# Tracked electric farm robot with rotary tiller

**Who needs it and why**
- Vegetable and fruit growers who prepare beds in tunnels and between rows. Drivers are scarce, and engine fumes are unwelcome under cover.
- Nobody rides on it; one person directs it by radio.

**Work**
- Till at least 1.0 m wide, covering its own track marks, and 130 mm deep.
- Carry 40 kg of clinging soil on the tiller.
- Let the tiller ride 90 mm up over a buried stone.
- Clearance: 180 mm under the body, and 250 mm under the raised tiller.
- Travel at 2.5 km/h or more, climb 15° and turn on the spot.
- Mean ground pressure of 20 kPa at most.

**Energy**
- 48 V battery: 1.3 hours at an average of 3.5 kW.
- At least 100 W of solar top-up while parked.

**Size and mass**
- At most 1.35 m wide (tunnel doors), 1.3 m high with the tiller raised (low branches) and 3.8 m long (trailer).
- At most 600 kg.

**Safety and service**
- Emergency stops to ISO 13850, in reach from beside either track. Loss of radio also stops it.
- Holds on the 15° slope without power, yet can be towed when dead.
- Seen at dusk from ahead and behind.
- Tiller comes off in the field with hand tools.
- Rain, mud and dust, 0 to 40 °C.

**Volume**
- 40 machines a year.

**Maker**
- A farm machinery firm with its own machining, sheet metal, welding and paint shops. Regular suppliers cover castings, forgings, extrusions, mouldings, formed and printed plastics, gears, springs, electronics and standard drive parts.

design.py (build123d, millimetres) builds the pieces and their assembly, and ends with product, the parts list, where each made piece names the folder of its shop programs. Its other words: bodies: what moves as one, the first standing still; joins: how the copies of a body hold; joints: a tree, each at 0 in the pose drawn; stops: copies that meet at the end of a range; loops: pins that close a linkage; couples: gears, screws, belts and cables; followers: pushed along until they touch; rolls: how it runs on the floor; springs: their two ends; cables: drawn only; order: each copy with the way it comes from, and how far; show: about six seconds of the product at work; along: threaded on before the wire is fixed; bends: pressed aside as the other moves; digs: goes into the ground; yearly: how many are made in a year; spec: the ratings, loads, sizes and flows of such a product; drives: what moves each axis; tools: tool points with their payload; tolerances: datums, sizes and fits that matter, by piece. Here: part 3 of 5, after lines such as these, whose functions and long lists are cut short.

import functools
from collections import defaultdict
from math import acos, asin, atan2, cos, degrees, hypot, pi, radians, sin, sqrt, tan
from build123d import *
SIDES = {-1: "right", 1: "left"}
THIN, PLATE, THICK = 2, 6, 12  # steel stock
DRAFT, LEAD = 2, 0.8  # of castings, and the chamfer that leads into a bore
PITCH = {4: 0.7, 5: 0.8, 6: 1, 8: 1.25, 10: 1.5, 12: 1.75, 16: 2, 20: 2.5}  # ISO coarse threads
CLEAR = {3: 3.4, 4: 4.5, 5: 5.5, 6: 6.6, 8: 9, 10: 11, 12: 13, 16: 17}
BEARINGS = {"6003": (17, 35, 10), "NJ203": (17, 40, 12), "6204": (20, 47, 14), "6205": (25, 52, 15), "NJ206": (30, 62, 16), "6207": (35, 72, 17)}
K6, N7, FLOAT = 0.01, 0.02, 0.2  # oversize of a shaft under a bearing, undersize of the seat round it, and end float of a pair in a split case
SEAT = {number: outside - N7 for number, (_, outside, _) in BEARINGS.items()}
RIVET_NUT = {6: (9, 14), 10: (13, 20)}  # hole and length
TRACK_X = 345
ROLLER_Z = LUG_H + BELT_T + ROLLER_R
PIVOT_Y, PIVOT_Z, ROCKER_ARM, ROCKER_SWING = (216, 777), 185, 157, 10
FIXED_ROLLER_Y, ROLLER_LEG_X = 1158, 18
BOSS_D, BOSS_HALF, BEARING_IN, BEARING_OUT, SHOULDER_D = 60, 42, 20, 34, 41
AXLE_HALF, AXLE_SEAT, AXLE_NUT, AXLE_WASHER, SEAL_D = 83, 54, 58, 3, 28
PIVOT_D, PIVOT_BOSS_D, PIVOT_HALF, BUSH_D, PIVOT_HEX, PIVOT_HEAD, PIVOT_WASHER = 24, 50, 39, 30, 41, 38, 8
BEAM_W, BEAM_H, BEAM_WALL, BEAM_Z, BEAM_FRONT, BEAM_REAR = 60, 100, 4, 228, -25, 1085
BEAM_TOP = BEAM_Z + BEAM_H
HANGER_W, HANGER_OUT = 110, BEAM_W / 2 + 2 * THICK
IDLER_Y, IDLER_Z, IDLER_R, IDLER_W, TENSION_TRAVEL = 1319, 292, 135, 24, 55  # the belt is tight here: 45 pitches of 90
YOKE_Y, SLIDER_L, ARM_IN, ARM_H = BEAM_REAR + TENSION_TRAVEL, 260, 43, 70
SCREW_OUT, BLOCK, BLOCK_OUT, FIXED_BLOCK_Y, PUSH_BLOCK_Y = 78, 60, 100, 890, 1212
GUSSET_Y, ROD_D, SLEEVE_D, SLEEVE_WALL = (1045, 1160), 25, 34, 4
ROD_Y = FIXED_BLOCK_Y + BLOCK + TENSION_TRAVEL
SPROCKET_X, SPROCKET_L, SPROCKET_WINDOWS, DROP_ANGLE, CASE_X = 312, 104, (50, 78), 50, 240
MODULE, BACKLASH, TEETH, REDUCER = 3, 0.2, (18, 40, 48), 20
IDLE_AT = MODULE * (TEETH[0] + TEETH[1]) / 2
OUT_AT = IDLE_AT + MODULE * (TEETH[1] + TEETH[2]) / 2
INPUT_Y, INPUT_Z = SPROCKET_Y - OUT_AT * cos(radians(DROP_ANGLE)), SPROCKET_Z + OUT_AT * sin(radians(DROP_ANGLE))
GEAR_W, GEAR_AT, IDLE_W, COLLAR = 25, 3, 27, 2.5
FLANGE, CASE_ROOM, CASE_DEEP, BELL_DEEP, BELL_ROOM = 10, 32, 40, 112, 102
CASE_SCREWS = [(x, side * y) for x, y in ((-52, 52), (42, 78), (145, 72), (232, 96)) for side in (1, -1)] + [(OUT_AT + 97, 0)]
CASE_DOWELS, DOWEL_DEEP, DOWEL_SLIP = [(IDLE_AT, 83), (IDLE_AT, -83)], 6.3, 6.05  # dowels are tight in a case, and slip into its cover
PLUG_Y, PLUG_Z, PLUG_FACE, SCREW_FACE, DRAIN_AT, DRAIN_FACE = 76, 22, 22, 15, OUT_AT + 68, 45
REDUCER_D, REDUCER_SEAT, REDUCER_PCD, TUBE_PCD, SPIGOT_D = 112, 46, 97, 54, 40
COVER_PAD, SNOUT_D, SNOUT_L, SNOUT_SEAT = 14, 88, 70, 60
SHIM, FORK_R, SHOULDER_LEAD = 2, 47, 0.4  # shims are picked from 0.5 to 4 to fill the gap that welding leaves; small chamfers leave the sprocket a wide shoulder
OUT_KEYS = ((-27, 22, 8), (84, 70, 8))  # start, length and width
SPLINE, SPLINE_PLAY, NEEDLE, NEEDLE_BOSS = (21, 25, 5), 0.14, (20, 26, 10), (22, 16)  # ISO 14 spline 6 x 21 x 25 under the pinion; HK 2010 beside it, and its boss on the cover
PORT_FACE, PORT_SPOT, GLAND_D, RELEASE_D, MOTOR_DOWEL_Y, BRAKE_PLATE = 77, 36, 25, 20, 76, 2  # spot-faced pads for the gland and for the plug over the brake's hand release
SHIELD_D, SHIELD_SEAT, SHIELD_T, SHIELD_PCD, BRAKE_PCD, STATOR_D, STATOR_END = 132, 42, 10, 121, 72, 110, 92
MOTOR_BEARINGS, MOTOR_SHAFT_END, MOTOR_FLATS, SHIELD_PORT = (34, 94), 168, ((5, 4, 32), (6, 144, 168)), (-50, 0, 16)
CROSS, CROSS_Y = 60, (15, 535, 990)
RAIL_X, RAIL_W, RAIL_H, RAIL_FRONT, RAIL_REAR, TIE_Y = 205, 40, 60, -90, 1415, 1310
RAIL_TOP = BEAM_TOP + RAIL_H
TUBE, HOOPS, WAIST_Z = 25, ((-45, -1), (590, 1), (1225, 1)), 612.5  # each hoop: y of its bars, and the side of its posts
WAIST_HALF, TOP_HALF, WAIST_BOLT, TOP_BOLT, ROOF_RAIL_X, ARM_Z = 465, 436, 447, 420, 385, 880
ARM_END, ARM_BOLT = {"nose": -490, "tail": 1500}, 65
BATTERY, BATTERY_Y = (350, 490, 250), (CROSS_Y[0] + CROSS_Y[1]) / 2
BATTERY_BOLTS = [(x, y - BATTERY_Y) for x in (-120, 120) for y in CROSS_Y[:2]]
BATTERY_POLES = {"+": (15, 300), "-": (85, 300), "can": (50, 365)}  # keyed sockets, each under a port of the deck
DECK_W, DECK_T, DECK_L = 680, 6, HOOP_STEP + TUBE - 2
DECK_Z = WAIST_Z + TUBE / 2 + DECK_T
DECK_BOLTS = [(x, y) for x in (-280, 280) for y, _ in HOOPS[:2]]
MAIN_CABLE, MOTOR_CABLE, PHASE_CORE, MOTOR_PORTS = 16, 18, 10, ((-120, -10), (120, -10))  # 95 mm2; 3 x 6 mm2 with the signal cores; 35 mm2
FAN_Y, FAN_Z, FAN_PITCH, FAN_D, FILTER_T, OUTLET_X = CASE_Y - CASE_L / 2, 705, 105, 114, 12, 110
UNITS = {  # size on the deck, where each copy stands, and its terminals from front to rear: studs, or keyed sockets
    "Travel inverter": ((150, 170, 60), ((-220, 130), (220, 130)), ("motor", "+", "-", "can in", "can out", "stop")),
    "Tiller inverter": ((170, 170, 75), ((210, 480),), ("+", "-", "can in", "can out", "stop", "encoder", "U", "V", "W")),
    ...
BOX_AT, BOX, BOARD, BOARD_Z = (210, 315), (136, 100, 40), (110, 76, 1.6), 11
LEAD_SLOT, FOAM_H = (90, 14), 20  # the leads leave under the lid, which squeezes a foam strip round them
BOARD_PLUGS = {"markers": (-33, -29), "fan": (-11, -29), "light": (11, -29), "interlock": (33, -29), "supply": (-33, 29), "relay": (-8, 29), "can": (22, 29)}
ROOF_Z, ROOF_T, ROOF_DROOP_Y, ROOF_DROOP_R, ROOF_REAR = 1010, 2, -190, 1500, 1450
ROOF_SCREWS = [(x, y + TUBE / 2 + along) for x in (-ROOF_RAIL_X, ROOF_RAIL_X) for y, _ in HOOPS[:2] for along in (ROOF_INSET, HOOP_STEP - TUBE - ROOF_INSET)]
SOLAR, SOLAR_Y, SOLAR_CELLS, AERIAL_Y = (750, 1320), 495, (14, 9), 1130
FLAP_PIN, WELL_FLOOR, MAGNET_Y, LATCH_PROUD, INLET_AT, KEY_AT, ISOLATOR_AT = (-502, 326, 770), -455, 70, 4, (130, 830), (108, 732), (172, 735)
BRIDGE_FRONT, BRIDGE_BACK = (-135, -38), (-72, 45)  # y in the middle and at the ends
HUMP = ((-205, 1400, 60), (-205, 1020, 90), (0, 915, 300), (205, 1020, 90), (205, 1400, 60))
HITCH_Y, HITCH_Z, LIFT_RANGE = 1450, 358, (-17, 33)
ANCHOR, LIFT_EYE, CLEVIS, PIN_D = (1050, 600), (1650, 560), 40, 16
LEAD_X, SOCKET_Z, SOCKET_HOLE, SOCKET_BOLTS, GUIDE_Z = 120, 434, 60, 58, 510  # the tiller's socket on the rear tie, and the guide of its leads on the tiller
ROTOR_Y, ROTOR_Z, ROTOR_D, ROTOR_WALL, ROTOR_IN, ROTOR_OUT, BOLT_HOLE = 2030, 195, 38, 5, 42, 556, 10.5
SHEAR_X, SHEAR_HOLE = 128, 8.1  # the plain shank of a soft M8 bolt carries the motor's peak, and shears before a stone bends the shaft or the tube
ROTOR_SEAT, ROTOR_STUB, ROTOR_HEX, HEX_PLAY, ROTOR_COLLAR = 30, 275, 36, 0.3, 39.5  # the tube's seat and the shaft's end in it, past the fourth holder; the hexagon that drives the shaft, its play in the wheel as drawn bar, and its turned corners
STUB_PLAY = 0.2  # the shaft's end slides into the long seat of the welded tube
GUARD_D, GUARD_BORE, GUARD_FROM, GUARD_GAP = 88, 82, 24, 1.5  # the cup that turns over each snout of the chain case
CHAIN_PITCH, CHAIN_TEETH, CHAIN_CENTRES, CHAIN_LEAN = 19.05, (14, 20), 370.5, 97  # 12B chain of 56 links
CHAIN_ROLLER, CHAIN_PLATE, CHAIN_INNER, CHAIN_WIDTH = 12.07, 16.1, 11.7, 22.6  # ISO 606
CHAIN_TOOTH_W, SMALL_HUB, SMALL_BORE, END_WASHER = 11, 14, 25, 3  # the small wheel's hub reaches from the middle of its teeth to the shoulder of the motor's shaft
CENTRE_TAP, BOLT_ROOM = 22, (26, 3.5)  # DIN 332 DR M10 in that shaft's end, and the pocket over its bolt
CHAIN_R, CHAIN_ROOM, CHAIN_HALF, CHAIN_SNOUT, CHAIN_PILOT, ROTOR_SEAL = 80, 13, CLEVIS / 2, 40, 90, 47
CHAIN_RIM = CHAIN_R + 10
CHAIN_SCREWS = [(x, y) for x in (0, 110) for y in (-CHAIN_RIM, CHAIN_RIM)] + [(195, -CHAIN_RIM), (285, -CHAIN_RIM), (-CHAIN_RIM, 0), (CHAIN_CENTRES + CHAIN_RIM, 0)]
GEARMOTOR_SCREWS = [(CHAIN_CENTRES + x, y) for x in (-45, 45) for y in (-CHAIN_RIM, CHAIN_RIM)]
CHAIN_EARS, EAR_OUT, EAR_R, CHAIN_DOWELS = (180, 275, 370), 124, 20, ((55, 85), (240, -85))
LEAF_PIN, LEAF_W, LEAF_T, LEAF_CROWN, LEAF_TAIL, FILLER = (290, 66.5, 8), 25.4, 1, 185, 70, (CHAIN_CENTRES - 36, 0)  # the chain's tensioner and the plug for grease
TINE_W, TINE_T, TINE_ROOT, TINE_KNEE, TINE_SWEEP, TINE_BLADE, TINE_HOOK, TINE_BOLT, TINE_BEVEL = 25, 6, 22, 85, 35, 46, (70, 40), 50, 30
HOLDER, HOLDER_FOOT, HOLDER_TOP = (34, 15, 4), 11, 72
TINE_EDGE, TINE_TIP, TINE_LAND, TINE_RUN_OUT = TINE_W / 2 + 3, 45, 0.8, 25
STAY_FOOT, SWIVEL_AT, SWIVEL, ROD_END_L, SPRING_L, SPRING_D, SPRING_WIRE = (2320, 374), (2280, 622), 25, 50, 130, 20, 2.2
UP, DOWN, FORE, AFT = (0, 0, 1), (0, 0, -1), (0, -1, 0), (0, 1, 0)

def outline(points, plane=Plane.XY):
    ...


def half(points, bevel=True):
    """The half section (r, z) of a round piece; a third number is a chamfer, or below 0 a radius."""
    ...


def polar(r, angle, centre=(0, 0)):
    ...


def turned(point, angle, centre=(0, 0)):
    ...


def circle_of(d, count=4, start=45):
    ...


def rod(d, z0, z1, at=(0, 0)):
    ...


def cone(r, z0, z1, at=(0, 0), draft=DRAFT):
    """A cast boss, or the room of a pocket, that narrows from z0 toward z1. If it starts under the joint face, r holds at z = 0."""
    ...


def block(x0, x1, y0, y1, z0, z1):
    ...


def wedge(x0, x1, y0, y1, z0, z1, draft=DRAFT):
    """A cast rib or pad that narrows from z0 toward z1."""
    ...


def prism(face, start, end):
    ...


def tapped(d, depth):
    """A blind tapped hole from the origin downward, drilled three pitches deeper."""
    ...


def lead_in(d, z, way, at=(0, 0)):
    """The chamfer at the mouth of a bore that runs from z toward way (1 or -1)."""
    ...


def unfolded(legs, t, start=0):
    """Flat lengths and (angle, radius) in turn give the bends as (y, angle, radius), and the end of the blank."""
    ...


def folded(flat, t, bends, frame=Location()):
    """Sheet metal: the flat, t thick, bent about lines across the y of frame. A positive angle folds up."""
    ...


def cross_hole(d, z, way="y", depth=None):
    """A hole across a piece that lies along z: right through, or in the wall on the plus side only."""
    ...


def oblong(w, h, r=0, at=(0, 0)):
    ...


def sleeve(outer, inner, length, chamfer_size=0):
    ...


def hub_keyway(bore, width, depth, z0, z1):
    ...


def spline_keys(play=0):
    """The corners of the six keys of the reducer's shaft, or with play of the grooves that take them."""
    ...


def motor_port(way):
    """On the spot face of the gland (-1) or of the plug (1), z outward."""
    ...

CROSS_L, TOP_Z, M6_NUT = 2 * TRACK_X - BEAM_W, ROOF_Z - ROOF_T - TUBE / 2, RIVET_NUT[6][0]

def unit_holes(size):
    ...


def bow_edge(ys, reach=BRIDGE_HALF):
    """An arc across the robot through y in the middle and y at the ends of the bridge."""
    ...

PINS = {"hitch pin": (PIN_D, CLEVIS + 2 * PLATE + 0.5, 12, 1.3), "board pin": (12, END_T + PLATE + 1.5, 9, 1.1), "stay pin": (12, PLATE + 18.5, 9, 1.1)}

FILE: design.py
def chain_screws(hand):
    return [(x, hand * y) for x, y in CHAIN_SCREWS]


def chain_case_blank(hand, stock=0):
    """One half, z outward from the joint; hand is the side of y on which its three ears lie."""
    top, floor = CHAIN_HALF + stock, CHAIN_HALF - 1.5

    def slab(r, z0, z1):
        levels = [(z, r - z * tan(radians(DRAFT))) for z in (z0, z1)]
        return Solid.make_loft([outline(oblong(CHAIN_CENTRES + 2 * e, 2 * e, e, (CHAIN_CENTRES / 2, 0)), Plane.XY.offset(z)).outer_wire() for z, e in levels], True)

    with BuildPart() as case:
        add([slab(CHAIN_RIM, -stock, 7), slab(CHAIN_R, 0, floor)])
        add([cone(12, -stock, top, spot) for spot in chain_screws(hand) + GEARMOTOR_SCREWS] + [wedge(x - 8, x + 8, *sorted((hand * y * 0.8, hand * y * 1.12)), -stock, 12) for x, y in CHAIN_DOWELS])
        for x, y in chain_screws(hand) + GEARMOTOR_SCREWS:
            root = Vector(min(max(x, 0), CHAIN_CENTRES), 0)
            way = Vector(x, y) - root
            add(Plane(root, x_dir=way).location * wedge(CHAIN_R - 10, way.length, -9, 9, -stock, floor - 1))
        reach = sorted((hand * (CHAIN_R - 3), hand * EAR_OUT))
        add([wedge(CHAIN_EARS[0], CHAIN_EARS[-1], *reach, -stock, 6)] + [wedge(x - EAR_R + 1, x + EAR_R - 1, *reach, -stock, floor - 1) for x in CHAIN_EARS])
        add([cone(EAR_R, -stock, top, (x, hand * EAR_OUT)) for x in CHAIN_EARS] + [cone(10, floor - 3, top, (LEAF_PIN[0], hand * (LEAF_PIN[1] + 3)), 8)])
        add([cone(40, 0, CHAIN_SNOUT + stock), cone(56, 0, top, (CHAIN_CENTRES, 0), 8)])
        add(slab(CHAIN_R - 6, -stock, CHAIN_ROOM), mode=Mode.SUBTRACT)
        add(cone(28, 0, CHAIN_ROOM + 14, draft=4), mode=Mode.SUBTRACT)
    return case.part


def chain_case(hand):
    with BuildPart() as case:
        add(chain_case_blank(hand))
        add([rod(SEAT["NJ206"], 0, CHAIN_ROOM + BEARINGS["NJ206"][2] + FLOAT * (hand < 0)), rod(ROTOR_SEAL, 0, CHAIN_SNOUT)] + [rod(CLEAR[16], 0, CHAIN_HALF, (x, hand * EAR_OUT)) for x in CHAIN_EARS], mode=Mode.SUBTRACT)
        add([lead_in(SEAT["NJ206"], CHAIN_ROOM, 1), lead_in(ROTOR_SEAL, CHAIN_SNOUT, -1)], mode=Mode.SUBTRACT)
        add([rod(8 if hand > 0 else CLEAR[8], 0, CHAIN_HALF, spot) for spot in chain_screws(hand)], mode=Mode.SUBTRACT)
        add([rod(6 if hand > 0 else DOWEL_SLIP, 0, DOWEL_DEEP, (x, hand * y)) for x, y in CHAIN_DOWELS], mode=Mode.SUBTRACT)
        add(rod(LEAF_PIN[2] + (DOWEL_SLIP - 6) * (hand < 0), CHAIN_ROOM, CHAIN_ROOM + 3.3, (LEAF_PIN[0], hand * LEAF_PIN[1])), mode=Mode.SUBTRACT)
        if hand < 0:
            add([rod(RELEASE_D, 0, CHAIN_HALF, FILLER), rod(BOLT_ROOM[0], 0, CHAIN_ROOM + BOLT_ROOM[1], (CHAIN_CENTRES, 0))], mode=Mode.SUBTRACT)
        else:
            add([rod(CHAIN_PILOT, 0, CHAIN_HALF, (CHAIN_CENTRES, 0)), lead_in(CHAIN_PILOT, CHAIN_HALF, -1, (CHAIN_CENTRES, 0))] + [rod(8, 0, CHAIN_HALF, spot) for spot in GEARMOTOR_SCREWS], mode=Mode.SUBTRACT)
    return case.part


def make_left_chain_case():
    return chain_case(1)


def make_right_chain_case():
    return chain_case(-1)


def leaf_flat():
    """The tensioner: an eye, a straight to the crown on the chain's slack run, and a straight to the tail, which slides on the case's wall. Also gives where its flat lies in the plan of the case."""
    small, large = (pitch_radius(teeth) for teeth in CHAIN_TEETH)
    lean, eye, crown = degrees(asin((large - small) / CHAIN_CENTRES)), LEAF_PIN[2] / 2 + 0.1, 200
    bow = Vector(*polar(large + CHAIN_PLATE / 2 + LEAF_T + crown + 0.02, 90 - lean)) + Vector(*polar(LEAF_CROWN, -lean))
    tail, pin = Vector(LEAF_TAIL, CHAIN_R - 6.5), Vector(*LEAF_PIN[:2])
    legs = [sqrt((tail - bow).length ** 2 - crown**2), sqrt((pin - bow).length ** 2 - (crown - eye) ** 2)]
    down = degrees(atan2(*tuple(bow - tail)[1::-1]) - atan2(crown, legs[0]))
    up = degrees(atan2(*tuple(pin - bow)[1::-1]) + atan2(crown - eye, legs[1]))
    bends, end = unfolded((legs[0], (round(up - down, 2), crown), legs[1], (290, eye), 0.02), LEAF_T)
    place = Plane(tail, x_dir=UP, z_dir=polar(1, down + 90)).location
    return outline(oblong(LEAF_W, end, 0, (0, end / 2))), LEAF_T, bends, place * Pos(0, 0, -LEAF_T)


def make_chain_tensioner():
    """As fitted; it is bent 35 degrees further, presses with 45 N and follows the chain to 1 % of wear"""
    return folded(*leaf_flat()[:3])


def make_rotor_shaft():
    stub = (ROTOR_SEAT - STUB_PLAY) / 2
    side = [(ROTOR_COLLAR / 2, CHAIN_ROOM, 0.5), (15 + K6 / 2, CHAIN_ROOM), (15 + K6 / 2, CHAIN_SNOUT + 1), (stub, CHAIN_SNOUT + 2), (stub, ROTOR_STUB, 2), (0, ROTOR_STUB)]
    with BuildPart() as shaft:
        revolve(half([(r, -z, *c) for r, z, *c in side[::-1]] + side), Axis.Z)
        add(prism(outline(circle_of(ROTOR_HEX / cos(pi / 6), 6, 0)), -ROTOR_STUB, ROTOR_STUB), mode=Mode.INTERSECT)
        add([cross_hole(SHEAR_HOLE, z) for z in (-SHEAR_X, SHEAR_X)], mode=Mode.SUBTRACT)
    return shaft.part


def make_rotor_tube():
    seat = ROTOR_STUB - ROTOR_IN + 2
    with BuildPart() as tube:
        add(sleeve(ROTOR_D, ROTOR_D - 2 * ROTOR_WALL, ROTOR_OUT - ROTOR_IN))
        revolve(half([(0, 0), (ROTOR_SEAT / 2, 0), (ROTOR_SEAT / 2, seat), (0, seat + 0.3 * ROTOR_SEAT)]), Axis.Z, mode=Mode.SUBTRACT)
        add([lead_in(ROTOR_SEAT, 0, 1), cross_hole(SHEAR_HOLE, SHEAR_X - ROTOR_IN)], mode=Mode.SUBTRACT)
    return tube.part


def make_seal_guard():
    """z counts from the middle of the chain case. Welded on the rotor tube, it keeps soil and winding grass off the seal"""
    floor = CHAIN_SNOUT + GUARD_GAP
    with BuildPart() as guard:
        revolve(half([(GUARD_BORE / 2, GUARD_FROM, 0.5), (GUARD_D / 2, GUARD_FROM, 0.5), (GUARD_D / 2, floor + 4, 3), (ROTOR_D / 2 + 0.2, floor + 4), (ROTOR_D / 2 + 0.2, floor), (GUARD_BORE / 2, floor)]), Axis.Z)
    return guard.part


def make_rotor_plug():
    with BuildPart() as plug:
        revolve(half([(0, -8), (13.7, -8, 1), (13.7, 0), (17, 0), (17, 4, 1), (11, 4), (11, 14, 2), (0, 14)]), Axis.Z)
    return plug.part


def make_tine_holder():
    """Along z from the rotor's axis; y lies along the rotor."""
    with BuildPart() as holder:
        with BuildSketch(Plane.XY.offset(HOLDER_FOOT)):
            RectangleRounded(*HOLDER[:2], HOLDER[2])
            Rectangle(HOLDER[0] - 2 * HOLDER[2], HOLDER[1] - 2 * HOLDER[2], mode=Mode.SUBTRACT)
        extrude(amount=HOLDER_TOP - HOLDER_FOOT)
        add([cross_hole(ROTOR_D, 0), cross_hole(BOLT_HOLE, TINE_BOLT)], mode=Mode.SUBTRACT)
    return holder.part


def tine_flat(hand):
    """The shank runs out along y from the rotor's axis; the blade sweeps back toward -x, and its tip is rolled to one side."""
    blade = Pos(0, TINE_KNEE) * Rot(0, 0, TINE_SWEEP)
    bends, end = unfolded((TINE_BLADE, (hand * TINE_HOOK[0], TINE_HOOK[1]), TINE_TIP), TINE_T)
    at = lambda x, y, r=0: (*turned((x, TINE_KNEE + y), TINE_SWEEP, (0, TINE_KNEE)), r)
    w, wide = TINE_W / 2, TINE_EDGE
    knee = lambda x: (x, TINE_KNEE + (x / w * wide - x * cos(radians(TINE_SWEEP))) / sin(radians(TINE_SWEEP)), 20)
    with BuildSketch() as flat:
        add(outline([(-w, TINE_ROOT, 3), (w, TINE_ROOT, 3), knee(w), at(wide, end, 3), at(-wide, end, 18), knee(-w)]))
        with Locations((0, TINE_BOLT)):
            Circle(BOLT_HOLE / 2, mode=Mode.SUBTRACT)
    return flat.face(), TINE_T, bends, blade


def tine(hand):
    """The leading edge is bevelled on the outside of the hook, from the knee to the tip."""
    flat, t, bends, blade = tine_flat(hand)
    rise, (angle, radius) = tan(radians(TINE_BEVEL)), TINE_HOOK
    level = lambda depth: depth if hand > 0 else t - depth
    corners_of_cut = [(TINE_EDGE + 1, t - TINE_LAND + rise), (TINE_EDGE + 1, -1), (TINE_EDGE - (t - TINE_LAND + 1) / rise, -1)]
    section = Face(Wire.make_polygon([(x, TINE_BLADE, level(depth)) for x, depth in corners_of_cut]))
    hook = Axis((0, TINE_BLADE, level(t + radius)), (hand, 0, 0))
    cuts = [Solid.extrude(section, (0, -TINE_BLADE - TINE_RUN_OUT, 0)), Solid.revolve(section, angle, hook), Solid.extrude(section, (0, TINE_TIP + 1, 0)).rotate(hook, angle)]
    with BuildPart() as part:
        add(folded(flat, t, bends, blade))
        add([blade * cut for cut in cuts], mode=Mode.SUBTRACT)
    return part.part


def make_left_tine():
    return tine(-1)


def make_right_tine():
    return tine(1)


# Bought parts

HEX = {4: 7, 6: 10, 8: 13, 10: 16, 12: 18, 16: 24, 20: 30}  # across flats
HEX_HEAD = {6: 4, 8: 5.3, 10: 6.4, 12: 7.5, 16: 10}
NUT_H = {4: (3.2, 1.8), 6: (5.2, 1.8), 8: (6.8, 2.4), 10: (8.4, 3), 12: (10.8, 3.6), 16: (14.8, 4.8), 20: (18, 6)}  # hexagon, and the collar of a lock nut
CAP_HEAD = {4: 7, 5: 8.5, 6: 10, 8: 13}


def hexagon(d, z0, z1):
    return prism(outline(circle_of(HEX[d] / cos(pi / 6), 6, 0)), z0, z1)


def hex_bolt(d, length):
    return hexagon(d, 0, HEX_HEAD[d]).fuse(rod(d, -length, 0))


def cap_screw(d, length):
    return rod(CAP_HEAD[d], 0, d).fuse(rod(d, -length, 0)).cut(prism(outline(circle_of(d * 0.9, 6, 0)), d / 2, d))


def pan_screw(d, length, head, high):
    return Solid.revolve(half([(0, -length), (d / 2, -length), (d / 2, 0), (head / 2, 0), (head / 2, high, high * 0.8), (0, high)], False), 360, Axis.Z)


def nut(d, locking=True):
    body = hexagon(d, 0, NUT_H[d][0])
    return (body.fuse(rod(HEX[d] * 0.9, 0, sum(NUT_H[d]))) if locking else body).cut(rod(d, 0, 30))


def rivet_nut(d):
    hole, length = RIVET_NUT[d]
    return rod(hole, -length, 0).cut(rod(d, -length, 0))


def bearing_ring(number, outer):
    bore, outside, width = BEARINGS[number]
    race = bore + 0.32 * (outside - bore)
    return sleeve(outside, race + 0.6, width, 0.4) if outer else sleeve(race, bore, width, 0.4)


def flanged_bush():
    return rod(BUSH_D, -30, 0).fuse(rod(38, 0, 2.5)).cut(rod(PIVOT_D, -30, 3))


def e_clip(groove, outside, t):
    return sleeve(outside, groove, t).cut(block(0, outside, -groove * 0.42, groove * 0.42, 0, t))

def d_bore(d, flat, z0, z1):
    return rod(d, z0, z1).cut(block(flat + 0.03, d, -d, d, z0, z1))


def make_motor_stator():
    return Solid.revolve(half([(34, 50), (36, 50), (36, 46), (50, 46), (50, 50), (STATOR_D / 2 - 0.03, 50), (STATOR_D / 2 - 0.03, 86), (50, 86), (50, 90), (36, 90), (36, 86), (34, 86)]), 360, Axis.Z)


def make_motor_rotor():
    return rod(66.6, 50, 86).cut(rod(22.05, 50, 86))


def brake_holes():
    return [rod(CLEAR[4], 8, SHIELD_SEAT, spot) for spot in circle_of(BRAKE_PCD, 3, 0)]


def make_brake_body():
    """A quarter turn of the hexagon socket at its rim lifts the brake, for towing."""
    back = SHIELD_SEAT - SHIELD_T - BRAKE_PLATE
    release = motor_port(1) * rod(12, 40 - PORT_FACE, -17).cut(prism(outline(circle_of(7, 6, 0)), -25, -17))
    return rod(84, 8, back).fuse(release).cut(rod(14, 8, back), rod(58, back - 8, back), *brake_holes())


def make_brake_plate():
    """The brake's own hardened counter face, between its disc and the shield."""
    back = SHIELD_SEAT - SHIELD_T
    return rod(84, back - BRAKE_PLATE, back).cut(rod(30, 8, back), *brake_holes())


def make_brake_disc():
    back = SHIELD_SEAT - SHIELD_T - BRAKE_PLATE
    return rod(56, back - 7.8, back - 0.2).cut(d_bore(12, MOTOR_FLATS[0][0], 8, back))


def make_encoder_head():
    return rod(44, 1.5, 8).cut(rod(21, 3.5, 8))


def make_encoder_ring():
    return rod(20, 4, 7.5).cut(d_bore(12, MOTOR_FLATS[0][0], 4, 7.5))


def make_reducer_case():
    flange = rod(REDUCER_D - 0.05, REDUCER_SEAT - 8, REDUCER_SEAT).cut(*[rod(CLEAR[6], 0, 50, spot) for spot in circle_of(REDUCER_PCD)])
    return flange.fuse(rod(80, REDUCER_SEAT, 94)).cut(rod(28.1, 0, 50), rod(60, REDUCER_SEAT, 68.5), rod(24.1, 60, 94))


def make_reducer_output():
    splined = prism(outline(spline_keys()), GEAR_AT, GEAR_AT + GEAR_W + 1).fuse(rod(SPLINE[0] - 0.03, GEAR_AT, GEAR_AT + GEAR_W + 1))
    return splined.fuse(rod(15, 1, GEAR_AT), rod(NEEDLE[0] - 0.03, 0.5 - NEEDLE[2], GEAR_AT - 1.55), rod(28, GEAR_AT + GEAR_W + 0.3, 48), rod(59.9, REDUCER_SEAT + 0.1, 60))


def make_reducer_sun():
    return rod(24, 60.1, 94).fuse(rod(59.9, 60.1, 68.4)).cut(d_bore(14, MOTOR_FLATS[1][0], CASE_X - MOTOR_SHAFT_END - 1, 94))


def make_breather():
    return hex_bolt(10, 12).fuse(rod(14, 6, 16)).cut(rod(4, -12, 13), cross_hole(2, 11))


def make_cable_gland():
    return prism(outline(circle_of(33, 6, 0)), 0, 7).fuse(rod(28, 7, 27), rod(GLAND_D, -9, 0)).cut(rod(MOTOR_CABLE, -9, 27))


def make_screw_plug():
    return rod(25, 0, 4).fuse(rod(RELEASE_D, -10, 0)).cut(prism(outline(circle_of(11.5, 6, 0)), -3, 4))


def make_battery():
    w, length, h = BATTERY
    ears = block(-150, 150, BATTERY_BOLTS[0][1] - 15, BATTERY_BOLTS[1][1] + 15, 0, 5).cut(*[rod(CLEAR[10], 0, 5, spot) for spot in BATTERY_BOLTS])
    return prism(outline(oblong(w, length, 12)), 0, h).fuse(ears, *[rod(14 if pole == "can" else 26, h, h + 14, (x, y - BATTERY_Y)) for pole, (x, y) in BATTERY_POLES.items()])


PLUG_TOP = DECK_Z + 28


def make_battery_plug():
    """Insulated all over; it stands up through the deck, where fingers pull it."""
    foot = BEAM_TOP + THIN + BATTERY[2] + 2
    return rod(33.8, foot, PLUG_TOP).cut(rod(26, foot, foot + 12))


def terminals(name):
    (_, length, _), _, labels = UNITS[name]
    return {label: length * ((k + 0.5) / len(labels) - 0.5) for k, label in enumerate(labels)}


def deck_unit(name):
    """A housing on a foot, with cooling fins if it is an inverter, and a row of terminals on top."""
    w, length, h = size = UNITS[name][0]
    foot = prism(outline(oblong(w, length + 28, 4)), 0, 4).cut(*[rod(CLEAR[5], 0, 4, spot) for spot in unit_holes(size)])
    fins = [block(x - 3, x + 3, -length / 2, length / 2, 8, 24) for x in range(-60, 61, 12)] if "inverter" in name else []
    body = prism(outline(oblong(w, length, 5)), 4, h - 8)
    ends = [rod(12, h - 8, h, (0, y)) if label[0] in "+-UVW" else block(-10, 10, y - 6, y + 6, h - 8, h).fuse(block(9, 13, y - 2, y + 2, h - 8, h)) for label, y in terminals(name).items()]
    return foot.fuse(body.cut(*fins) if fins else body, *ends)


def grommet(hole, t=DECK_T):
    lip = hole + min(3, hole / 6)
    return rod(hole, 0, t).fuse(rod(lip, -2, 0), rod(lip, t, t + 2)).cut(rod(hole - 6, -2, t + 2))


def lead_seal(side):
    """In the front (-1) or rear slot of the controller's box, at its free height."""
    strip = block(-LEAD_SLOT[0] / 2, LEAD_SLOT[0] / 2, side * (BOX[1] / 2 - 3), side * BOX[1] / 2, BOX[2] - FOAM_H, BOX[2])
    return strip.cut(*[Pos(x, 0, 0) * cross_hole(5, BOX[2] - 8) for x, y in BOARD_PLUGS.values() if y * side > 0])


def make_fan():
    frame = prism(outline(oblong(120, 120, 6)), 0, 25).cut(rod(114, 0, 25), *[rod(CLEAR[4], 0, 25, spot[:2]) for spot in oblong(FAN_PITCH, FAN_PITCH)])
    return frame.fuse(rod(42, 0, 25), block(-58, 58, -3, 3, 0, 3), block(-3, 3, -58, 58, 0, 3), *[sleeve(d + 3, d - 3, 2) for d in (56, 76, 96)])


def make_air_filter():
    frame = prism(outline(oblong(120, 120, 6)), 0, FILTER_T).cut(rod(FAN_D - 2, 0, FILTER_T), *[rod(CLEAR[4], 0, FILTER_T, spot[:2]) for spot in oblong(FAN_PITCH, FAN_PITCH)])
    return frame.fuse(block(-58, 58, -1.5, 1.5, 0, 2), block(-1.5, 1.5, -58, 58, 0, 2), *[sleeve(d + 2, d - 2, 2) for d in (20, 44, 68, 90)])


def make_isolator():
    """From the face of the well's floor outward; its ring nut is in front, and its two shrouded studs behind."""
    studs = [rod(22, -72, -56, (x, 0)) for x in (-14, 14)]
    return rod(58, -56, -4).fuse(rod(40, -4, 9), rod(30, 9, 18), block(-19, 19, -5, 5, 18, 36), *studs).cut(cross_hole(7, 29))


def make_stop_button():
    return rod(22, -16, 10).fuse(rod(28, 0, 10), rod(20, -48, -16), Solid.revolve(half([(0, 10), (9, 10), (9, 18), (20, 18), (20, 30, 10), (0, 30)], False), 360, Axis.Z))


def make_key_switch():
    return rod(22, -16, 0).fuse(rod(28, 0, 8), rod(20, -48, -16), block(-10, 10, -1.5, 1.5, 8, 28))


def make_push_latch():
    """From the magnet on its plunger inward."""
    return rod(8, 0, LATCH_PROUD).fuse(rod(12, LATCH_PROUD - 0.8, LATCH_PROUD), rod(10, LATCH_PROUD, 50))


def make_charge_inlet():
    """Two power contacts and two pilot pairs"""
    contacts = [rod(d, -12, 12, spot) for d, spot in zip((5, 3, 3) * 2, circle_of(20, 6, 0))]
    return rod(60, 0, 12).fuse(rod(40, -16, 0), rod(36, -40, -16)).cut(sleeve(37, 33, 12), block(0, 22, -3, 3, 0, 12).cut(rod(33, 0, 12)), *contacts)


def ring_nut(d):
    return prism(outline(circle_of(d + 11, 6, 0)), 0, 6).cut(rod(d, 0, 6))


def make_solar_laminate():
    """The cells are laid like bricks, and run on past both sides of the hump."""
    (w, length), (columns, rows) = SOLAR, SOLAR_CELLS
    ys = [length * (k / rows - 0.5) for k in range(rows + 1)]
    lines = [block(-w, w, y - 1, y + 1, 1.4, 2) for y in ys[1:-1]]
    lines += [block(x - 1, x + 1, ys[n], ys[n + 1], 1.4, 2) for n in range(rows) for x in (w * ((k - n % 2 / 2) / columns - 0.5) for k in range(1, columns + n % 2))]
    bay = prism(Face(outline(HUMP).outer_wire().offset_2d(6)).translate((0, -SOLAR_Y)), -3, 3)
    return block(-w / 2, w / 2, -length / 2, length / 2, 0, 2).cut(*lines).cut(bay)


def make_light_strip():
    back = bow_edge(BRIDGE_FRONT, 412)
    face = Edge.make_three_point_arc(*[(x, y - 0.1) for x, y in back]), Edge.make_three_point_arc(*[(x, y - 5) for x, y in back])
    return Solid.extrude(Face(Wire([*face, *[Edge.make_line(face[0] @ t, face[1] @ t) for t in (0, 1)]])).translate((0, 0, 3)), (0, 0, 15))


def eye(z, bore=PIN_D):
    return (Plane((0, 0, z), z_dir=(1, 0, 0)) * rod(36, 1 - CLEVIS / 2, CLEVIS / 2 - 1)), cross_hole(bore, z, "x")


LIFT_L = hypot(LIFT_EYE[0] - ANCHOR[0], LIFT_EYE[1] - ANCHOR[1])


def make_actuator_case():
    """Along z from its rear eye; the motor lies over the tube."""
    boss, bore = eye(0)
    gearbox = prism(outline(oblong(76, 140, 30, (0, -36))), 50, 110)
    return boss.fuse(block(-18, 18, -16, 16, 0, 50), gearbox, rod(56, 110, 415), rod(74, 110, 270, (0, -68))).cut(bore, rod(32.1, 55, 415))


def make_actuator_rod():
    boss, bore = eye(LIFT_L)
    return boss.fuse(rod(32, 205, LIFT_L - 6)).cut(bore)


def make_gearmotor_case():
    """From its flange outward; the brake is at the far end."""
    flange = prism(outline(oblong(116, 2 * CHAIN_RIM + 22, 12)), 0, 12).cut(*[rod(CLEAR[8], 0, 12, (x - CHAIN_CENTRES, y)) for x, y in GEARMOTOR_SCREWS])
    fins = [Rot(0, 0, 20 * k) * block(60, 70, -2, 2, 135, 335) for k in range(18)]
    return flange.fuse(rod(CHAIN_PILOT - 0.05, -5, 0), rod(120, 12, 110), rod(140, 110, 125), rod(126, 125, 370), rod(112, 369, 410), block(55, 95, -35, 35, 140, 220), *fins).cut(rod(30.1, -5, 60), rod(90, 20, 60))


SHAFT_END = 0.5 - CHAIN_TOOTH_W / 2 - CHAIN_HALF


def make_gearmotor_shaft():
    """25 h7 with its key; it ends short of the wheel's face, so that the bolt clamps the wheel on the shoulder."""
    shoulder = SMALL_HUB - CHAIN_HALF
    shaft = rod(SMALL_BORE - 0.02, SHAFT_END + 1, 0).fuse(Solid.make_cone(SMALL_BORE / 2 - 1, SMALL_BORE / 2 - 0.01, 1, Plane((0, 0, SHAFT_END))), rod(30, shoulder, 22), rod(89.8, 20.1, 59.9))
    return shaft.fuse(block(0, 15.5, -3.98, 3.98, SHAFT_END + 0.5, shoulder - 0.5)).cut(Pos(0, 0, SHAFT_END) * FLIP * tapped(10, CENTRE_TAP))


def pitch_radius(teeth):
    return CHAIN_PITCH / 2 / sin(pi / teeth)


def chain_wheel(teeth, hub_d, hub, bore):
    r, seat = pitch_radius(teeth), CHAIN_ROLLER / 2 + 0.1
    gap = prism(outline([(r - seat, -5.1, 5.1), (r + 7, -10.2), (r + 7, 10.2), (r - seat, 5.1, 5.1)]), -6, 6)
    gaps = [Rot(0, 0, 360 * k / teeth) * gap for k in range(teeth)]
    return rod(2 * r + 12, -CHAIN_TOOTH_W / 2, CHAIN_TOOTH_W / 2).cut(*gaps).fuse(rod(hub_d, *hub)).cut(bore)


def make_small_chain_wheel():
    hub = -CHAIN_TOOTH_W / 2, SMALL_HUB
    return chain_wheel(CHAIN_TEETH[0], 50, hub, rod(SMALL_BORE, *hub).fuse(hub_keyway(SMALL_BORE, 8, 3.3, *hub)))


def make_large_chain_wheel():
    """The hexagon bears 45 MPa at the motor's peak."""
    bore = prism(outline(circle_of((ROTOR_HEX + HEX_PLAY) / cos(pi / 6), 6, 0)), -CHAIN_ROOM, CHAIN_ROOM)
    return chain_wheel(CHAIN_TEETH[1], 60, (0.5 - CHAIN_ROOM, CHAIN_ROOM - 0.5), bore)


def make_chain():
    """In the plan of the chain case; the links' plates as two bands"""
    small, large = (pitch_radius(teeth) for teeth in CHAIN_TEETH)
    low = [Vector(*polar(large, 360 * k / CHAIN_TEETH[1])) for k in range(5, 16)]
    high = [Vector(*polar(small, 360 * k / CHAIN_TEETH[0], (CHAIN_CENTRES, 0))) for k in range(-3, 4)]
    joints = low + high + [a + (b - a) * (k / 20) for a, b in ((low[-1], high[0]), (high[-1], low[0])) for k in range(1, 20)]
    lean = degrees(acos((large - small) / CHAIN_CENTRES))

    def loop(out):
        a, b = ([Vector(*polar(r + out, angle, (x, 0))) for angle in angles] for r, x, angles in ((large, 0, (lean, 180, -lean)), (small, CHAIN_CENTRES, (-lean, 0, lean))))
        return Wire([Edge.make_three_point_arc(*a), Edge.make_line(a[2], b[0]), Edge.make_three_point_arc(*b), Edge.make_line(b[2], a[0])])

    band = Face(loop(CHAIN_PLATE / 2), [loop(-CHAIN_PLATE / 2)])
    plates = [Solid.extrude(band.translate((0, 0, z)), (0, 0, (CHAIN_WIDTH - CHAIN_INNER) / 2)) for z in (-CHAIN_WIDTH / 2, CHAIN_INNER / 2)]
    return plates[0].fuse(plates[1], *[rod(CHAIN_ROLLER, -6, 6, (joint.X, joint.Y)) for joint in joints])


def make_implement_socket():
    """From the face of its stay aft; a coupling nut draws the plug on."""
    flange = prism(outline(oblong(SOCKET_BOLTS + 16, SOCKET_BOLTS + 16, 6)), 0, 4).cut(*[rod(CLEAR[6], 0, 4, spot[:2]) for spot in oblong(SOCKET_BOLTS, SOCKET_BOLTS)])
    return flange.fuse(rod(SOCKET_HOLE, -30, 26)).cut(rod(50, 6, 26), block(0, 27, -2, 2, 6, 26))


def make_implement_plug():
    return rod(68, 10, 36).cut(rod(SOCKET_HOLE, 10, 26)).fuse(rod(49.8, 6, 50), rod(42, 50, 70))


def make_rod_end():
    boss = Plane.YZ * rod(30, -8, 8)
    return boss.fuse(rod(16, 0, 20), rod(19, 18, ROD_END_L)).cut(cross_hole(12, 0, "x"), rod(12, 26, ROD_END_L))


def make_eye_nut():
    return rod(28, 0, 16).fuse(Solid.make_torus(19, 6, Plane((0, 0, 36), z_dir=(1, 0, 0)))).cut(rod(12, 0, 15))


def make_wing_nut():
    return rod(23, 0, 14).fuse(prism(outline([(-8, 2), (8, 2), (32, 18, 5), (24, 33, 5), (9, 14), (-9, 14), (-24, 33, 5), (-32, 18, 5)], Plane.XZ), -2.5, 2.5)).cut(rod(12, 0, 40))


# How it goes together

PLACES, BODIES, JOINS, ORDER = defaultdict(list), defaultdict(list, chassis=[]), [], []
JOINTS, COUPLES, STOPS, LOOPS, DRIVES, FOLLOWERS, BENDS, SPRINGS, WHEELS = ([] for _ in range(9))
FLIP, ACROSS = Rot(180, 0, 0), (1, 0, 0)


def across(x, y, z, s=1, turn=0):
    """A piece's z points across the robot to side s, and its x lies turn degrees up from aft."""
    return Plane((x, y, z), x_dir=(0, *polar(1, turn)), z_dir=(s, 0, 0)).location


def along(x, y, z, s=1):
    """A piece's z points aft (or forward), and its y up."""
    return Plane((x, y, z), x_dir=(-s, 0, 0), z_dir=(0, s, 0)).location


def upright(x, t, y=0, z=0):
    """A plate that is drawn in the side view, with its middle at x."""
    return across(x - t / 2, y, z)


def way_of(place, local=UP):
    return tuple(round(v, 6) for v in (place * Pos(local)).position - place.position)


class Bench:
    """One stage of the assembly: it notes each copy's place, body, joins and way in."""

    def __init__(self, body):
        self.body, self.steps = body, []

    def put(self, what, way, travel, onward):
        """It comes in from way; onward are the further moves from there until it is outside."""
        path = {"path": [tuple(v * travel for v in way), *onward]} if onward else {"from": way, "travel": travel}
        self.steps.append({"put": [what], **({"in_place": way} if isinstance(way, str) else path)})

    def fit(self, piece, place=Location(), way=None, travel=60, body=None, together=False, onward=(), **joins):
        PLACES[piece].append(place)
        copy = f"{piece}-{len(PLACES[piece])}"
        BODIES[body or self.body].append(copy)
        JOINS.extend([copy, other, how] for how, others in joins.items() for other in ([others] if isinstance(others, str) else others))
        if together:
            self.steps[-1]["put"].append(copy)
        else:
            self.put(copy, way or way_of(place), travel, onward)
        return copy

    def take(self, name, bench, way, travel, onward=()):
        ORDER.append({"group": name, "steps": bench.steps})
        self.put("@" + name, way, travel, onward)

    def bearing(self, piece, place, shaft, shaft_body, housing, housing_body, travel=140):
        inner = self.fit(piece + " inner ring", place, body=shaft_body, travel=travel, press=shaft)
        return inner, self.fit(piece + " outer ring", place, body=housing_body, together=True, press=housing)

    def bolted(self, bolt, nut_name, places, grip, body=None, bolt_way=(), nut_way=()):
        for place in places:
            self.fit(bolt, place, travel=grip + (26 if bolt_way else 20), body=body, onward=bolt_way)
            self.fit(nut_name, place * Pos(0, 0, -grip) * FLIP, travel=26 if nut_way else 20, body=body, onward=nut_way)

    def pinned(self, pin, clip, place, body=None):
        grip = PINS[pin.lower()][1]
        copy = self.fit(pin, place, travel=grip + 12, body=body)
        self.fit(clip, place * Pos(0, 0, -grip) * FLIP, way_of(place, (-1, 0, 0)), 25, body, snap=copy)
        return copy


def hinge(name, on, at, axis=ACROSS, **more):
    JOINTS.append({"name": name, "type": "hinge", "on": on, "moves": name, "at": tuple(at), "axis": axis, **more})
    return name


def weld_chassis(main):
    """MIG fillet welds throughout. Gives the parts of each side that the running gear needs."""
    level, parts = BEAM_TOP - CROSS / 2, {}
    crosses = [main.fit("Cross member", across(-CROSS_L / 2, y, level), UP) for y in CROSS_Y]
    main.fit("Tow eye", upright(0, THICK, CROSS_Y[0] - CROSS / 2, level), FORE, weld=crosses[0])
    for s in SIDES:
        x, out = s * TRACK_X, (s, 0, 0)
        main.fit("Drive bracket", upright(s * (CASE_X + COVER_PAD + SHIM + THICK / 2), THICK), out, 80, weld=crosses[0])
        beam = main.fit("Track beam", along(x, BEAM_FRONT, BEAM_Z + BEAM_H / 2), out, weld=crosses)
        main.fit("Beam cap", along(x, BEAM_FRONT, BEAM_Z + 60, -1), weld=beam)
        main.fit("Belt skid", upright(x, THICK), UP, weld=beam)
        for hand in SIDES:
            pads = [main.fit("Hanger pad", upright(x + hand * (BEAM_W + THICK) / 2, THICK, y, BEAM_Z + BEAM_H / 2 + 2), (hand, 0, 0), weld=beam) for y in PIVOT_Y]
            for y, pad in zip(PIVOT_Y, pads):
                main.fit("Hanger", upright(x + hand * (HANGER_OUT - THICK / 2), THICK, y, PIVOT_Z), (hand, 0, 0), weld=pad)
        legs = [main.fit("Roller leg", upright(x + hand * ROLLER_LEG_X, THICK, FIXED_ROLLER_Y, ROLLER_Z), DOWN, weld=beam) for hand in SIDES]
        boss = main.fit("Roller boss", across(x, FIXED_ROLLER_Y, ROLLER_Z, s), travel=90, weld=legs)
        parts[s] = beam, boss
        main.fit("Screw block", across(x + s * BEAM_W / 2, FIXED_BLOCK_Y + BLOCK / 2, IDLER_Z, s), weld=beam)
    rails = {s: main.fit("Frame rail", along(s * RAIL_X, RAIL_FRONT, HITCH_Z), UP, weld=crosses) for s in SIDES}
    tie = main.fit("Rear tie", across(RAIL_W / 2 - RAIL_X, TIE_Y, HITCH_Z), UP, 80, weld=list(rails.values()))
    for s in SIDES:
        main.fit("Anchor plate", upright(s * (CLEVIS + PLATE) / 2, PLATE), UP, 80, weld=[crosses[2], tie])
        for hand in SIDES:
            main.fit("Hitch lug", upright(s * RAIL_X + hand * (RAIL_W + PLATE) / 2, PLATE, HITCH_Y, HITCH_Z), (hand, 0, 0), 30, weld=rails[s])
    main.fit("Cable stay", along(LEAD_X, TIE_Y - PLATE / 2, 0), UP, weld=tie)
    posts = [{s: main.fit("Hoop post", Pos(s * RAIL_X, y + side * TUBE, RAIL_TOP), weld=rails[s]) for s in SIDES} for y, side in HOOPS]
    tops, nuts = [], [(10, crosses[CROSS_Y.index(BATTERY_Y + y)], Pos(x, BATTERY_Y + y, BEAM_TOP)) for x, y in BATTERY_BOLTS]
    for (y, side), pair in zip(HOOPS, posts):
        way, turn = (0, -side, 0), 90 - 90 * side
        if y == HOOPS[2][0]:
            waist = {s: main.fit("Waist stub", across(s * (RAIL_X - 20), y, WAIST_Z, s), way, weld=pair[s]) for s in SIDES}
        else:
            waist = dict.fromkeys(SIDES, main.fit("Waist bar", across(-side * WAIST_HALF, y, WAIST_Z, side, turn), way, weld=list(pair.values())))
            nuts += [(6, waist[1], Pos(*spot, DECK_Z - DECK_T)) for spot in DECK_BOLTS if spot[1] == y]
        tops.append(main.fit("Top bar", across(-side * TOP_HALF, y, TOP_Z, side, turn), way, weld=list(pair.values())))
        nuts += [(6, bar, along(s * x, y + side * TUBE / 2, z, side)) for s in SIDES for bar, x, z in ((waist[s], WAIST_BOLT, WAIST_Z), (tops[-1], TOP_BOLT, TOP_Z))]
    for k in (0, 1):
        for s in SIDES:
            rail = main.fit("Roof rail", along(s * ROOF_RAIL_X, HOOPS[k][0] + TUBE / 2, TOP_Z), UP, weld=tops[k:k + 2])
            nuts += [(6, rail, Pos(x, y, ROOF_Z - ROOF_T)) for x, y in ROOF_SCREWS if s * x > 0 and HOOPS[k][0] < y < HOOPS[k + 1][0]]
    main.fit("Roof tongue", upright(0, PLATE), FORE, weld=tops[0])
    for end, k in (("nose", 0), ("tail", 2)):
        y, side = HOOPS[k]
        for s in SIDES:
            arm = main.fit(end.capitalize() + " arm", along(s * RAIL_X, y + side * 1.5 * TUBE, ARM_Z, side), weld=posts[k][s])
            nuts.append((6, arm, Pos(s * RAIL_X, ARM_END[end] - side * ARM_BOLT, ARM_Z + TUBE / 2)))
    for d, tube, place in nuts:
        main.fit(f"Rivet nut M{d}", place, travel=30, crimp=tube)
    return parts


def fit_roller(bench, name, s, y, boss):
    """An axle with a wheel at each end; gives the two wheels."""
    middle, wheels = across(s * TRACK_X, y, ROLLER_Z, s), []
    hinge(name, bench.body, middle.position)
    axle = bench.fit("Roller axle", middle, travel=130, body=name)
    for end in (middle, middle * FLIP):
        bench.bearing("Roller bearing", end * Pos(0, 0, BEARING_IN), axle, name, [], bench.body)
        bench.fit("Roller seal", end * Pos(0, 0, BEARING_OUT + 0.5), press=boss)
        wheels.append(bench.fit("Roller wheel", end * Pos(0, 0, BEARING_OUT), body=name))
        bench.fit("Washer M16", end * Pos(0, 0, AXLE_NUT), travel=30, body=name)
        bench.fit("Axle nut", end * Pos(0, 0, AXLE_NUT + AXLE_WASHER), travel=30, body=name)
    return wheels


def fit_rollers(main, s, beam, fixed_boss):
    rollers, x = {}, s * TRACK_X
    for k, (end, y) in enumerate(zip(("front", "rear"), PIVOT_Y)):
        name, pivot = f"{SIDES[s]} {end} rocker", across(x, y, PIVOT_Z, s)
        bench = Bench(hinge(name, "chassis", pivot.position, range=(-ROCKER_SWING, ROCKER_SWING), holds_by="load"))
        rocker = bench.fit("Rocker", upright(x, THICK, y, PIVOT_Z))
        hub = bench.fit("Pivot boss", pivot * Pos(0, 0, -PIVOT_HALF), weld=rocker)
        bosses = [bench.fit("Roller boss", across(x, y + way * ROCKER_ARM, ROLLER_Z, s), weld=rocker) for way in SIDES]
        for side in (pivot, pivot * FLIP):
            bench.fit("Pivot bush", side * Pos(0, 0, PIVOT_HALF), press=hub)
        for n, (way, boss) in enumerate(zip(SIDES, bosses)):
            roller = f"{SIDES[s]} roller {2 * k + n + 1}"
            rollers[roller] = fit_roller(bench, roller, s, y + way * ROCKER_ARM, boss)
        main.take(name, bench, DOWN, 130)
        main.fit("Pivot washer", pivot * Pos(0, 0, HANGER_OUT))
        main.fit("Pivot pin", pivot * Pos(0, 0, HANGER_OUT + PIVOT_WASHER), travel=160)
        main.fit("Washer M20", pivot * FLIP * Pos(0, 0, HANGER_OUT), travel=40)
        main.fit("Lock nut M20", pivot * FLIP * Pos(0, 0, HANGER_OUT + 3), travel=40)
        STOPS.extend({"joint": name, "at": way * ROCKER_SWING, "between": [rocker, beam]} for way in SIDES)
    rollers[f"{SIDES[s]} roller 5"] = fit_roller(main, f"{SIDES[s]} roller 5", s, FIXED_ROLLER_Y, fixed_boss)
    return rollers


def fit_tensioner(main, s, beam):
    """Gives the idler's joint and its wheel."""
    x, out, level = s * TRACK_X, (s, 0, 0), BEAM_Z + BEAM_H / 2
    slide, screw, line = f"{SIDES[s]} tensioner", f"{SIDES[s]} tension screw", x + s * SCREW_OUT
    fork = Bench(slide)
    slider = fork.fit("Fork slider", along(x, YOKE_Y, level, -1))
    yoke = fork.fit("Fork yoke", along(x, YOKE_Y, level), weld=slider)
    fork.fit("Inner fork arm", upright(x - s * (ARM_IN + THICK / 2), THICK, IDLER_Y, IDLER_Z), (-s, 0, 0), weld=yoke)
    arm = fork.fit("Outer fork arm", upright(x + s * (ARM_IN + THICK / 2), THICK, IDLER_Y, IDLER_Z), out, weld=yoke)
    gussets = [fork.fit("Fork gusset", along(line, y + (PLATE / 2) * (1 + s), IDLER_Z, -s), out, weld=arm) for y in GUSSET_Y]
    fork.fit("Rod sleeve", along(line, GUSSET_Y[0] + PLATE, IDLER_Z), out, weld=gussets)
    end = fork.fit("Push block", across(x + s * (ARM_IN + THICK), PUSH_BLOCK_Y + BLOCK / 2, IDLER_Z, s), weld=arm)
    push = fork.fit("Push rod", along(line, ROD_Y, IDLER_Z), FORE, 200, weld=end)
    main.take(slide, fork, AFT, 280)
    middle, name = across(x, IDLER_Y, IDLER_Z, s), f"{SIDES[s]} idler"
    bench = Bench(name)
    idler = bench.fit("Idler", middle)
    axle = bench.fit("Roller axle", middle, travel=130, body=slide)
    for side in (middle, middle * FLIP):
        bench.bearing("Roller bearing", side * Pos(0, 0, BEARING_IN), axle, slide, idler, name)
        bench.fit("Roller seal", side * Pos(0, 0, BEARING_OUT + 0.5), press=idler)
        bench.fit("Idler spacer", side * Pos(0, 0, BEARING_OUT), body=slide)
    main.take(name, bench, AFT, 200)
    for side in (middle, middle * FLIP):
        main.fit("Washer M16", side * Pos(0, 0, ARM_IN + THICK), body=slide)
        main.fit("Axle nut", side * Pos(0, 0, AXLE_NUT), travel=30, body=slide)
    lock = main.fit("Tension lock nut", along(line, FIXED_BLOCK_Y, IDLER_Z, -1), body=screw)
    bolt = main.fit("Tension screw", along(line, ROD_Y - 200, IDLER_Z, -1), travel=150, body=screw)
    # The range runs from a slack belt to a tight one. With its lock nut run back the screw takes up 20 more as the belt wears, and turned further back it comes out
    JOINTS.append({"name": screw, "type": "screw", "on": "chassis", "moves": screw, "at": (line, FIXED_BLOCK_Y, IDLER_Z), "axis": AFT, "pitch": PITCH[16], "range": (-360 * TENSION_TRAVEL / PITCH[16], 0), "holds_by": [bolt, lock]})
    JOINTS.append({"name": slide, "type": "slide", "on": "chassis", "moves": slide, "at": (x, YOKE_Y, level), "axis": AFT, "range": (-TENSION_TRAVEL, 0), "holds_by": "load"})
    FOLLOWERS.append({"joint": slide, "between": [push, bolt], "toward": -1})
    STOPS.append({"joint": slide, "at": -TENSION_TRAVEL, "between": [yoke, beam]})
    return hinge(name, slide, middle.position), idler


def build_drive(s):
    """One half of the axle: motor, planetary reducer and drop case. Gives its bench and its output shaft."""
    motor, case, cover = (across(s * x, INPUT_Y, INPUT_Z, way, -DROP_ANGLE) for x, way in ((0, s), (CASE_X, -s), (CASE_X, s)))
    idle, out, inward, outward = case * Pos(IDLE_AT, 0, 0), cover * Pos(OUT_AT, 0, 0), (-s, 0, 0), (s, 0, 0)
    rotor, pinion, between, sprocket = (hinge(f"{SIDES[s]} {name}", "chassis", place.position) for name, place in (("motor rotor", motor), ("pinion", case), ("idle gear", idle), ("sprocket", out)))
    bench, shaft_bench, gear_bench, pin_bench, out_bench = Bench("chassis"), Bench(rotor), Bench(between), Bench("chassis"), Bench(sprocket)
    housing = bench.fit("Motor housing", motor)
    stator = bench.fit("Motor stator", motor, inward, 100, glue=housing)
    shaft = shaft_bench.fit("Motor shaft", motor)
    magnets = shaft_bench.fit("Motor rotor", motor, travel=130, glue=shaft)
    shaft_bench.bearing("Motor bearing", motor * Pos(0, 0, MOTOR_BEARINGS[1]), shaft, rotor, housing, "chassis")
    inner = shaft_bench.bearing("Motor bearing", motor * Pos(0, 0, MOTOR_BEARINGS[0] + BEARINGS["6003"][2]) * FLIP, shaft, rotor, [], "chassis")[1]
    bench.take(rotor, shaft_bench, inward, 180)
    bench.fit("Motor shield", motor, inward, press=inner)
    for spot in circle_of(SHIELD_PCD, 3, 30):
        bench.fit("Cap screw M5x20", motor * Pos(*spot, SHIELD_SEAT - SHIELD_T) * FLIP)
    bench.fit("Brake disc", motor, inward, body=rotor)
    brake = bench.fit("Brake body", motor, inward, together=True)
    bench.fit("Brake plate", motor, inward, together=True)
    for spot in circle_of(BRAKE_PCD, 3, 0):
        bench.fit("Cap screw M4x35", motor * Pos(*spot, 8) * FLIP)
    bench.fit("Encoder ring", motor, inward, body=rotor, glue=shaft)
    bench.fit("Encoder head", motor, inward, together=True, glue=brake)
    bench.fit("Cable gland", motor * motor_port(-1))
    bench.fit("Screw plug", motor * motor_port(1))
    bench.fit("Dowel 6x12", motor * Pos(0, MOTOR_DOWEL_Y, 6) * FLIP)
    shell = bench.fit("Drop case", case, outward)
    for spot in circle_of(TUBE_PCD):
        bench.fit("Cap screw M6x20", case * Pos(*spot, BELL_ROOM) * FLIP, travel=125)
    bench.fit("Reducer case", case, outward, 110)
    carrier = bench.fit("Reducer output", case, body=pinion, together=True)
    sun = bench.fit("Reducer sun", case, body=rotor, together=True)
    for spot in circle_of(REDUCER_PCD):
        bench.fit("Cap screw M6x20", case * Pos(*spot, REDUCER_SEAT - 8) * FLIP)
    small = bench.fit("Pinion", case * Pos(0, 0, GEAR_AT), outward, body=pinion)
    bench.fit("Pinion clip", case * Pos(0, 0, GEAR_AT) * FLIP * Rot(0, 0, 180), way_of(case, ACROSS), 26, pinion, snap=carrier)
    middle = gear_bench.fit("Idle gear", idle * Pos(0, 0, COLLAR) * Rot(0, 0, 180 / TEETH[1]))
    far = gear_bench.bearing("Gear bearing", idle * Pos(0, 0, COLLAR + IDLE_W - BEARINGS["NJ203"][2]), [], "chassis", middle, between)[0]
    # The pin takes the bearing at its collar first; the two then go into the gear under a stepped punch, while the anvil backs the gear and the far inner ring
    pin = pin_bench.fit("Idle pin", idle, press=far)
    pin_bench.bearing("Gear bearing", idle * Pos(0, 0, COLLAR), pin, "chassis", middle, between)
    gear_bench.take(between + " pin", pin_bench, outward, 60)
    bench.take(between, gear_bench, outward, 60)
    output = out_bench.fit("Output shaft", out)
    out_bench.fit("Key 8x7x22", out * Pos(15, 0, OUT_KEYS[0][0]), way_of(out, ACROSS), press=output)
    large = out_bench.fit("Output gear", out * Pos(0, 0, -GEAR_AT) * FLIP, press=output)
    out_bench.bearing("Inner output bearing", out * Pos(0, 0, -CASE_ROOM) * FLIP, output, sprocket, shell, "chassis")
    ring = out_bench.bearing("Outer output bearing", out * Pos(0, 0, SNOUT_SEAT - BEARINGS["6207"][2]), output, sprocket, [], "chassis")[1]
    bench.take(sprocket + " shaft", out_bench, outward, 60)
    for spot in CASE_DOWELS:
        bench.fit("Dowel 6x12", cover * Pos(*spot, -6))
    cover_bench = Bench("chassis")
    lid = cover_bench.fit("Drop cover", cover, press=ring)
    cover_bench.fit("Pinion bearing", cover, inward, 30, press=lid)
    bench.take(sprocket + " cover", cover_bench, outward, 190)
    for spot in CASE_SCREWS:
        bench.fit("Cap screw M8x20", case * Pos(*spot, FLANGE + 1), travel=25)
    bench.fit("Output seal", out * Pos(0, 0, SNOUT_SEAT + 2), travel=120, press=lid)
    level, vent = (case * Pos(0, way * PLUG_Y, PLUG_Z) * Rot(-90 * way, 0, 0) for way in (s, -s))
    for name, seat in (("Oil plug", case * Pos(DRAIN_AT, 0, DRAIN_FACE)), ("Oil plug", level), ("Breather", vent)):
        bench.fit("Sealing washer", seat, travel=20)
        bench.fit(name, seat * Pos(0, 0, 1), travel=20)
    COUPLES.extend([{"follows": between, "drive": sprocket, "ratio": -TEETH[2] / TEETH[1], "between": [middle, large]}, {"follows": pinion, "drive": between, "ratio": -TEETH[1] / TEETH[0], "between": [small, middle]},
                    {"follows": rotor, "drive": pinion, "ratio": REDUCER, "between": [sun, carrier], "unit": True}])
    # 4.8 N m at 35 A and 9.6 at 70 A, through 53.3 to 1 at 90 %
    DRIVES.append({"joint": sprocket, "by": [stator, magnets], "rated": 230, "peak": 460, "speed": 337, "brake": True})
    return bench, output
